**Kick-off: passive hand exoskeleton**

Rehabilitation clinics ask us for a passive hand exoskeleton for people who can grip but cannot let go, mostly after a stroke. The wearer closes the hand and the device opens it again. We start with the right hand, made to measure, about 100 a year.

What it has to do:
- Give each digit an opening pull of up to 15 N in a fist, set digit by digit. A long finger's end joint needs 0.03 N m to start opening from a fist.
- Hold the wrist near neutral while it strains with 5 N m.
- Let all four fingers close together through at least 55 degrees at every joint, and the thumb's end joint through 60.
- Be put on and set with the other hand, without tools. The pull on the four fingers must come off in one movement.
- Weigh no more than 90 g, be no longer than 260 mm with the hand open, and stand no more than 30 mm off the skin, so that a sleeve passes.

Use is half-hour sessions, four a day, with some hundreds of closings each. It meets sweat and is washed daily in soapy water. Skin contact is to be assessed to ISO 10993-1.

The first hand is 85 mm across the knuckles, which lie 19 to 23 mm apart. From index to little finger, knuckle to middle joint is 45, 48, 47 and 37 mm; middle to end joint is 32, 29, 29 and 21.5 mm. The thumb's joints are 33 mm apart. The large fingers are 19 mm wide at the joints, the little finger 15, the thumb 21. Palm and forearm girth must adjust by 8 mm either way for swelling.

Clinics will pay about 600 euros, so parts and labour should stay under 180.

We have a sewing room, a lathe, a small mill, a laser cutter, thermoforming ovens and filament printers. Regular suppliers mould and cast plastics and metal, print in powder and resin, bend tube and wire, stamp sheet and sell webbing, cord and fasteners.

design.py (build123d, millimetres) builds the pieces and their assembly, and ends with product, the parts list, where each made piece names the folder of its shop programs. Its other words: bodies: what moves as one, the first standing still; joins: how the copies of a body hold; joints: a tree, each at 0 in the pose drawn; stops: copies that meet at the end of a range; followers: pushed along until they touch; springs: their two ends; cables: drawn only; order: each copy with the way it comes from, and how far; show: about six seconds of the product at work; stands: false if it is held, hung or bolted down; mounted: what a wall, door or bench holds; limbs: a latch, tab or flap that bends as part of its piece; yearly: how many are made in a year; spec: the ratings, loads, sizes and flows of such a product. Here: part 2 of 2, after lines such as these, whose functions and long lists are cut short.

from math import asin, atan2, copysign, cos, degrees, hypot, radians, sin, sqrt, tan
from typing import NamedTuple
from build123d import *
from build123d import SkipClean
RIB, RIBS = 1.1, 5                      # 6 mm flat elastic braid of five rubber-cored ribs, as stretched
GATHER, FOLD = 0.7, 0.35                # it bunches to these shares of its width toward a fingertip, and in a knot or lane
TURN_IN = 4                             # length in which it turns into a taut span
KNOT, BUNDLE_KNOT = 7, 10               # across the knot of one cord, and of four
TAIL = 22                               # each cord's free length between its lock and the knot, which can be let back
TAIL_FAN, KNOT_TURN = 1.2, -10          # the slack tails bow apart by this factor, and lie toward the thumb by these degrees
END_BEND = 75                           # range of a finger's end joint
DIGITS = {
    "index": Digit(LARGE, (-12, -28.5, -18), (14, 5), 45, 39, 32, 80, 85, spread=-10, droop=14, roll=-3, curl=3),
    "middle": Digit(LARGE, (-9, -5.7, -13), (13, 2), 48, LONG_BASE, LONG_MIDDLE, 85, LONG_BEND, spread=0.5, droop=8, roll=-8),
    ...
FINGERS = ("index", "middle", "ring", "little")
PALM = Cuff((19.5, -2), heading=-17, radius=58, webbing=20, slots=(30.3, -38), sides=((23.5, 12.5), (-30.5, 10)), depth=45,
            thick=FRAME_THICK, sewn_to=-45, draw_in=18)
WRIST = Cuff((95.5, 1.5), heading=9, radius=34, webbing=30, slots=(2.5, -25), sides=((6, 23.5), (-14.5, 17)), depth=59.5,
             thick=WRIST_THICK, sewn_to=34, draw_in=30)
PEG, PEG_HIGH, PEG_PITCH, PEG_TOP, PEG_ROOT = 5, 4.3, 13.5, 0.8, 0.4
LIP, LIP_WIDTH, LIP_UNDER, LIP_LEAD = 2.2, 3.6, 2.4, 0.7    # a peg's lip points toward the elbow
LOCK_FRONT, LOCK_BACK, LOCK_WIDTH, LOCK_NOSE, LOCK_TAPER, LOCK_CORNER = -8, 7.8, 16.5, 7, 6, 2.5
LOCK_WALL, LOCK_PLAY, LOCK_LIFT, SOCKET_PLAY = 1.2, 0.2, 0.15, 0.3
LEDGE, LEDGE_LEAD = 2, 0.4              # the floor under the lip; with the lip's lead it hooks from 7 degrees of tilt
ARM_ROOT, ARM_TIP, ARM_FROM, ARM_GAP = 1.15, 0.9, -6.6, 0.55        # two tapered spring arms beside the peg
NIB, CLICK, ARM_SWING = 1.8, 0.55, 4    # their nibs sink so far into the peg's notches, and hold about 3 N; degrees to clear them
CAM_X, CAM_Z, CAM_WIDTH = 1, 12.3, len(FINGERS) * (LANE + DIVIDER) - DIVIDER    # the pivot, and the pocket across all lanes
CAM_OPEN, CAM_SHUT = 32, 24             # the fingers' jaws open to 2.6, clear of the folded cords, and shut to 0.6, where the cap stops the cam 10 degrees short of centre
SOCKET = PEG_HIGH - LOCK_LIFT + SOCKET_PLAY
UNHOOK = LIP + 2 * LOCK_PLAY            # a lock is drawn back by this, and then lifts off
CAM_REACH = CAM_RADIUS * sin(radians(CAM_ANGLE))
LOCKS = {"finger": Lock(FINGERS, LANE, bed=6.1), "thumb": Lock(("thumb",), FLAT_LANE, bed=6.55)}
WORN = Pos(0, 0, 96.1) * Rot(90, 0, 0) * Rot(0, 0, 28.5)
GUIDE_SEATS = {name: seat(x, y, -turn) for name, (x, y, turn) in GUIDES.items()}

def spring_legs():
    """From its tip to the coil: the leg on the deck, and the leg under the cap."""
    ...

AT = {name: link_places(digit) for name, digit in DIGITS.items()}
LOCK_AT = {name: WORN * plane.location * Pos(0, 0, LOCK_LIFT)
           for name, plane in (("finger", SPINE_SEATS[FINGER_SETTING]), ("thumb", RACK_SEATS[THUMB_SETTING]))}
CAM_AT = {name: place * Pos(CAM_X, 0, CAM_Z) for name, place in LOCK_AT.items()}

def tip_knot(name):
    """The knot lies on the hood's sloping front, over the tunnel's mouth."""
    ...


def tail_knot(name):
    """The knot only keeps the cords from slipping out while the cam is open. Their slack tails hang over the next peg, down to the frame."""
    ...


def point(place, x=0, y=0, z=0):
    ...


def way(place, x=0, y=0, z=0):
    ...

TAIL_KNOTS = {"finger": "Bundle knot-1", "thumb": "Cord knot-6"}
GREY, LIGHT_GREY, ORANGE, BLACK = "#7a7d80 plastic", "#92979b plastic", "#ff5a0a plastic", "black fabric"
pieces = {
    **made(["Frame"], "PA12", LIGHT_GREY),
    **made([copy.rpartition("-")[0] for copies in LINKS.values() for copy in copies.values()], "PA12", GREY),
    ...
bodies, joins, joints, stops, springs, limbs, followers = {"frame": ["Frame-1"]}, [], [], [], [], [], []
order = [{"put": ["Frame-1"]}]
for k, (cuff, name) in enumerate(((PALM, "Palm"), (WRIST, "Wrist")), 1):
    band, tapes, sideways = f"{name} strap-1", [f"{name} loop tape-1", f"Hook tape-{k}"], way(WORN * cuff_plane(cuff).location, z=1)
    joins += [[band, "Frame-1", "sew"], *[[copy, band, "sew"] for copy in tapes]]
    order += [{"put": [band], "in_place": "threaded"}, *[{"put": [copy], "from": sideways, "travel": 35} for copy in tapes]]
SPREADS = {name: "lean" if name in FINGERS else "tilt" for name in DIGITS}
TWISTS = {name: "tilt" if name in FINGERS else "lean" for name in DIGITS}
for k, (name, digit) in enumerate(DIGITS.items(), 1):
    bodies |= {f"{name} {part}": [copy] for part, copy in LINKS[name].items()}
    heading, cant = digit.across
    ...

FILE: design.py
# Locks: each cord lies in a lane of its own, right under the cam, and has its own free tail.
# To tighten a digit, its tail is drawn toward the elbow, with about 10 N; the spring and the other cords keep the cam on.
# To ease one, the lock goes two pegs forward, where the cords are slack. With the cap's nose pressed, bending that digit
# draws back its cord alone, by 22 mm or 3 N at most. Pulling the knot tightens all four alike.
# The working tooth lies 14 degrees behind the pivot, so the cords' pull on the coarse teeth draws the cam in and locks it.
# Ahead of that tooth the cam is a plain ramp, which stands clear of the cords when the cap's nose is pressed.
# The cords' 60 N press it on with up to 125 N, which is 16 MPa in the ears.
for k, (name, place) in enumerate(LOCK_AT.items(), 1):
    cup, cap, axle, coil = f"{name.title()} lock barrel-1", f"Lock cam-{k}", f"Cam pin-{k}", f"Lock spring-{k}"
    lock, press, pivot, up = f"{name} lock", f"{name} cam", CAM_AT[name], way(place, z=1)
    bodies |= {lock: [cup, axle, coil, TAIL_KNOTS[name]], press: [cap]}
    # The clicks hold a lock under the lip, even with slack cords. It is drawn back against them to be taken off.
    joints += [{"name": lock, "type": "slide", "on": "frame", "moves": lock, "at": point(place), "axis": way(place, x=1), "range": [0, UNHOOK],
                "holds_by": [f"{name} ulnar click", "Frame-1"]},
               {"name": press, "type": "hinge", "on": lock, "moves": press, "at": point(pivot), "axis": way(pivot, y=1), "range": [-CAM_OPEN, CAM_SHUT]}]
    stops += [{"joint": lock, "at": end, "between": [cup, "Frame-1"]} for end in (0, UNHOOK)]
    stops += [{"joint": press, "at": end, "between": [cap, cup]} for end in (-CAM_OPEN, CAM_SHUT)]      # it shuts so far only with no cord in it
    springs.append({"copy": coil, "from": [lock, point(pivot, *spring_legs()[0][0])], "to": [press, point(pivot, *spring_legs()[1][0])]})
    for side, click in ((1, f"{name} ulnar click"), (-1, f"{name} radial click")):
        near, far = sorted(side * y for y in (PEG / 2 - CLICK - LOCK_PLAY / 2, PEG / 2 + ARM_ROOT + 2 * LOCK_PLAY))
        limbs.append({"name": click, "of": cup, "box": [[ARM_FROM, near, 0], [NIB / 2 + LOCK_PLAY, far, SOCKET - ARM_GAP / 2]],
                      "at": point(place, ARM_FROM, side * (PEG / 2 + LOCK_PLAY + ARM_ROOT / 2), LEDGE), "axis": way(place, z=side), "range": [0, ARM_SWING]})
        followers.append({"joint": click, "between": [click, "Frame-1"], "toward": -1})
    joins.append([axle, cup, "press"])
    order += [{"group": press, "steps": [{"put": [cap]}, {"put": [coil], "from": way(place, x=-1), "travel": 15}]},
              {"group": lock, "steps": [{"put": [cup]}, {"put": [f"@{press}"], "from": up, "travel": 15},
                                        {"put": [axle], "from": way(place, y=1), "travel": 22}, {"put": [TAIL_KNOTS[name]], "in_place": "tied"}]},
              {"put": [f"@{lock}"], "path": [way(place, x=UNHOOK - LOCK_PLAY / 2), way(place, z=15)]}]


def taut(start, end):
    """Two places near the ends of a straight span, both pointing along it."""
    chord = (end.position - start.position).normalized()
    return [Plane(at.position + chord * by, x_dir=chord, z_dir=chord.cross(Plane(at).y_dir)).location for at, by in ((start, TURN_IN), (end, -TURN_IN))]


def cord(name):
    """The stations of a cord from knot to knot: body, place, and the share of its width that it has there."""
    digit, finger = DIGITS[name], name in FINGERS
    arches = [("tip", 1, GATHER)]
    if finger:
        arches += [("middle", digit.middle - 1, GATHER), ("middle", 1, 1)]
    arches += [("base", -1, 1), ("base", 1 - digit.base, 1)]
    stations = [(f"{name} tip", Location((tip_knot(name) * Pos(0, 0, KNOT / 3)).position, (AT[name]["tip"] * Rot(0, 0, 180)).orientation), FOLD)]
    stations += [(f"{name} {part}", AT[name][part] * Pos(x, 0, digit.ring.cord) * Rot(0, 0, 180), width) for part, x, width in arches]
    if finger:
        stations.append(("frame", WORN * GUIDE_SEATS[name].location * Pos(0, 0, RIB), 1))
    which = "finger" if finger else "thumb"
    lock, place = LOCKS[which], LOCK_AT[which]
    lane, fold = lock.lanes[name], FOLD if finger else 1
    height = lock.bed + (RIB / 2 if finger else RIB / 3)
    mouth, heel = [place * Pos(x, lane, height) for x in (LOCK_FRONT + LOCK_WALL + abs(lane) / 3, LOCK_BACK)]
    leaves, arrives = taut(stations[-1][1], mouth * Pos(0, 0, RIB if name in ("middle", "little") else 0))
    bow = place * Pos(LOCK_BACK + TAIL / 2, lane * TAIL_FAN + TAIL / 2 * sin(radians(KNOT_TURN)), height)
    end = Location((tail_knot(which) * Pos(lane / 3, 0, KNOT / 3)).position, (tail_knot(which) * Rot(0, 0, 90) * Rot(0, -90, 0)).orientation)
    return stations + [(stations[-1][0], leaves, 1), ("frame", arrives, 1),
                       *[(f"{which} lock", at, width) for at, width in ((mouth, fold), (heel, fold), (bow, GATHER), (end, FOLD))]]


def rib_at(place, rib, width):
    """Where the braid bunches, every second rib rides up on its neighbours."""
    return point(place, y=(rib - RIBS // 2) * RIB * width, z=rib % 2 * RIB * sqrt(1 - width ** 2))


# There is no supply and nothing electric: the five elastic cords are the whole drive.
# A long finger's cord works over 150 mm at 20% preload, 4 N; a full bend draws 58 mm more, 66% in all, 12 N.
# Its lever shrinks from 14 to 9 mm as a joint bends, so it opens it with 0.055 to 0.11 N m. Friction in the tunnels
# (0.3, round 220 degrees) leaves 0.04 N m at a fist's end joint, where a relaxed finger needs 0.02 to 0.03.
# One peg changes the preload of all by 11%, 2 N, and two pegs forward leave them slack for putting the hand in.
# The tails are long enough to let back the 13.5 mm that the rearmost peg takes.
cables = [{"d": RIB, "finish": BLACK,
           "through": [[body, rib_at(place, rib, width), way(place, x=1)] for body, place, width in cord(name)]}
          for name in DIGITS for rib in range(RIBS)]
CORD_PULL = 15                          # newtons, the most that a cord is set to in a fist
WRIST_MOMENT = 5000                     # N mm between the two straps, of a wrist that strains against the frame


def posture(**digits):
    """Joint values from (knuckle, spread, twist, hinges from the hand outward) of each digit."""
    move = {}
    for name, (bend, spread, twist, *hinges) in digits.items():
        move |= {f"{name} knuckle.turn": bend, f"{name} knuckle.{SPREADS[name]}": spread, f"{name} knuckle.{TWISTS[name]}": twist}
        move |= dict(zip([f"{name} middle joint", f"{name} end joint"][-len(hinges):], hinges))
    return move


def closed(name):
    """A finger's values in a fist."""
    digit = DIGITS[name]
    knuckle, middle, end = [round(FIST_SHARE * angle) for angle in (digit.knuckle_bend - digit.droop, digit.bend - digit.curl, END_BEND)]
    return knuckle, 0, 0, middle, end


FIST_SHARE = 0.85                       # so far through all three ranges, the long fingers' tips come up to the palm strap
REST = posture(**{name: (0, 0, 0, 0, 0) for name in FINGERS}, thumb=(0, 0, 0, 0))
OPEN = posture(index=(-10, 12, 0, -3, 0), middle=(-6, 4, 0, 0, 0), ring=(-5, -4, 0, 0, 0), little=(0, -12, 0, 0, 0), thumb=(-12, -12, 0, 0))
FIST = posture(**{name: closed(name) for name in FINGERS}, thumb=(18, 0, 0, 55))
PINCH = posture(index=(35, 4, 0, 60, 50), thumb=(36, 15, 8, 45))
show = [
    {"move": {"finger cam": -CAM_OPEN, "thumb cam": -CAM_OPEN, "finger lock": LIP, "thumb lock": LIP}, "seconds": 0.4},
    {"move": {"finger cam": 0, "thumb cam": 0, "finger lock": 0, "thumb lock": 0, **OPEN}, "seconds": 0.7},
    {"move": FIST, "seconds": 1.6},
    {"move": OPEN, "seconds": 1.2},
    {"move": PINCH, "seconds": 1.2},
    {"move": REST, "seconds": 1},
]

product = {
    "name": "Passive hand exoskeleton",
    "yearly": 100,                      # an estimate: it is made to measure for each wearer
    "pieces": pieces, "bodies": bodies, "joins": joins, "joints": joints, "stops": stops, "springs": springs,
    "limbs": limbs, "followers": followers, "cables": cables, "order": order, "show": show,
    "stands": False, "mounted": ["Frame-1"],                # nothing is bolted down: the straps hold it on the wearer's hand
    "spec": {
        "grams": 74,
        "loads": [
            {"on": "Finger lock barrel-1", "newtons": len(FINGERS) * CORD_PULL, "way": way(LOCK_AT["finger"], x=-1),
             "at": point(LOCK_AT["finger"], CAM_X + CAM_REACH, 0, LOCKS["finger"].bed)},
            {"on": "Thumb lock barrel-1", "newtons": CORD_PULL, "way": way(LOCK_AT["thumb"], x=-1),
             "at": point(LOCK_AT["thumb"], CAM_X + CAM_REACH, 0, LOCKS["thumb"].bed)},
            {"on": "Large tip link-2", "newtons": CORD_PULL, "way": way(AT["middle"]["tip"], x=-1), "at": point(tip_knot("middle"))},
            {"on": "Frame-1", "newtons": round(WRIST_MOMENT / (WRIST.centre[0] - PALM.centre[0])), "way": way(WORN, z=-1), "at": point(WORN, *PALM.centre)},
        ],
    },
}
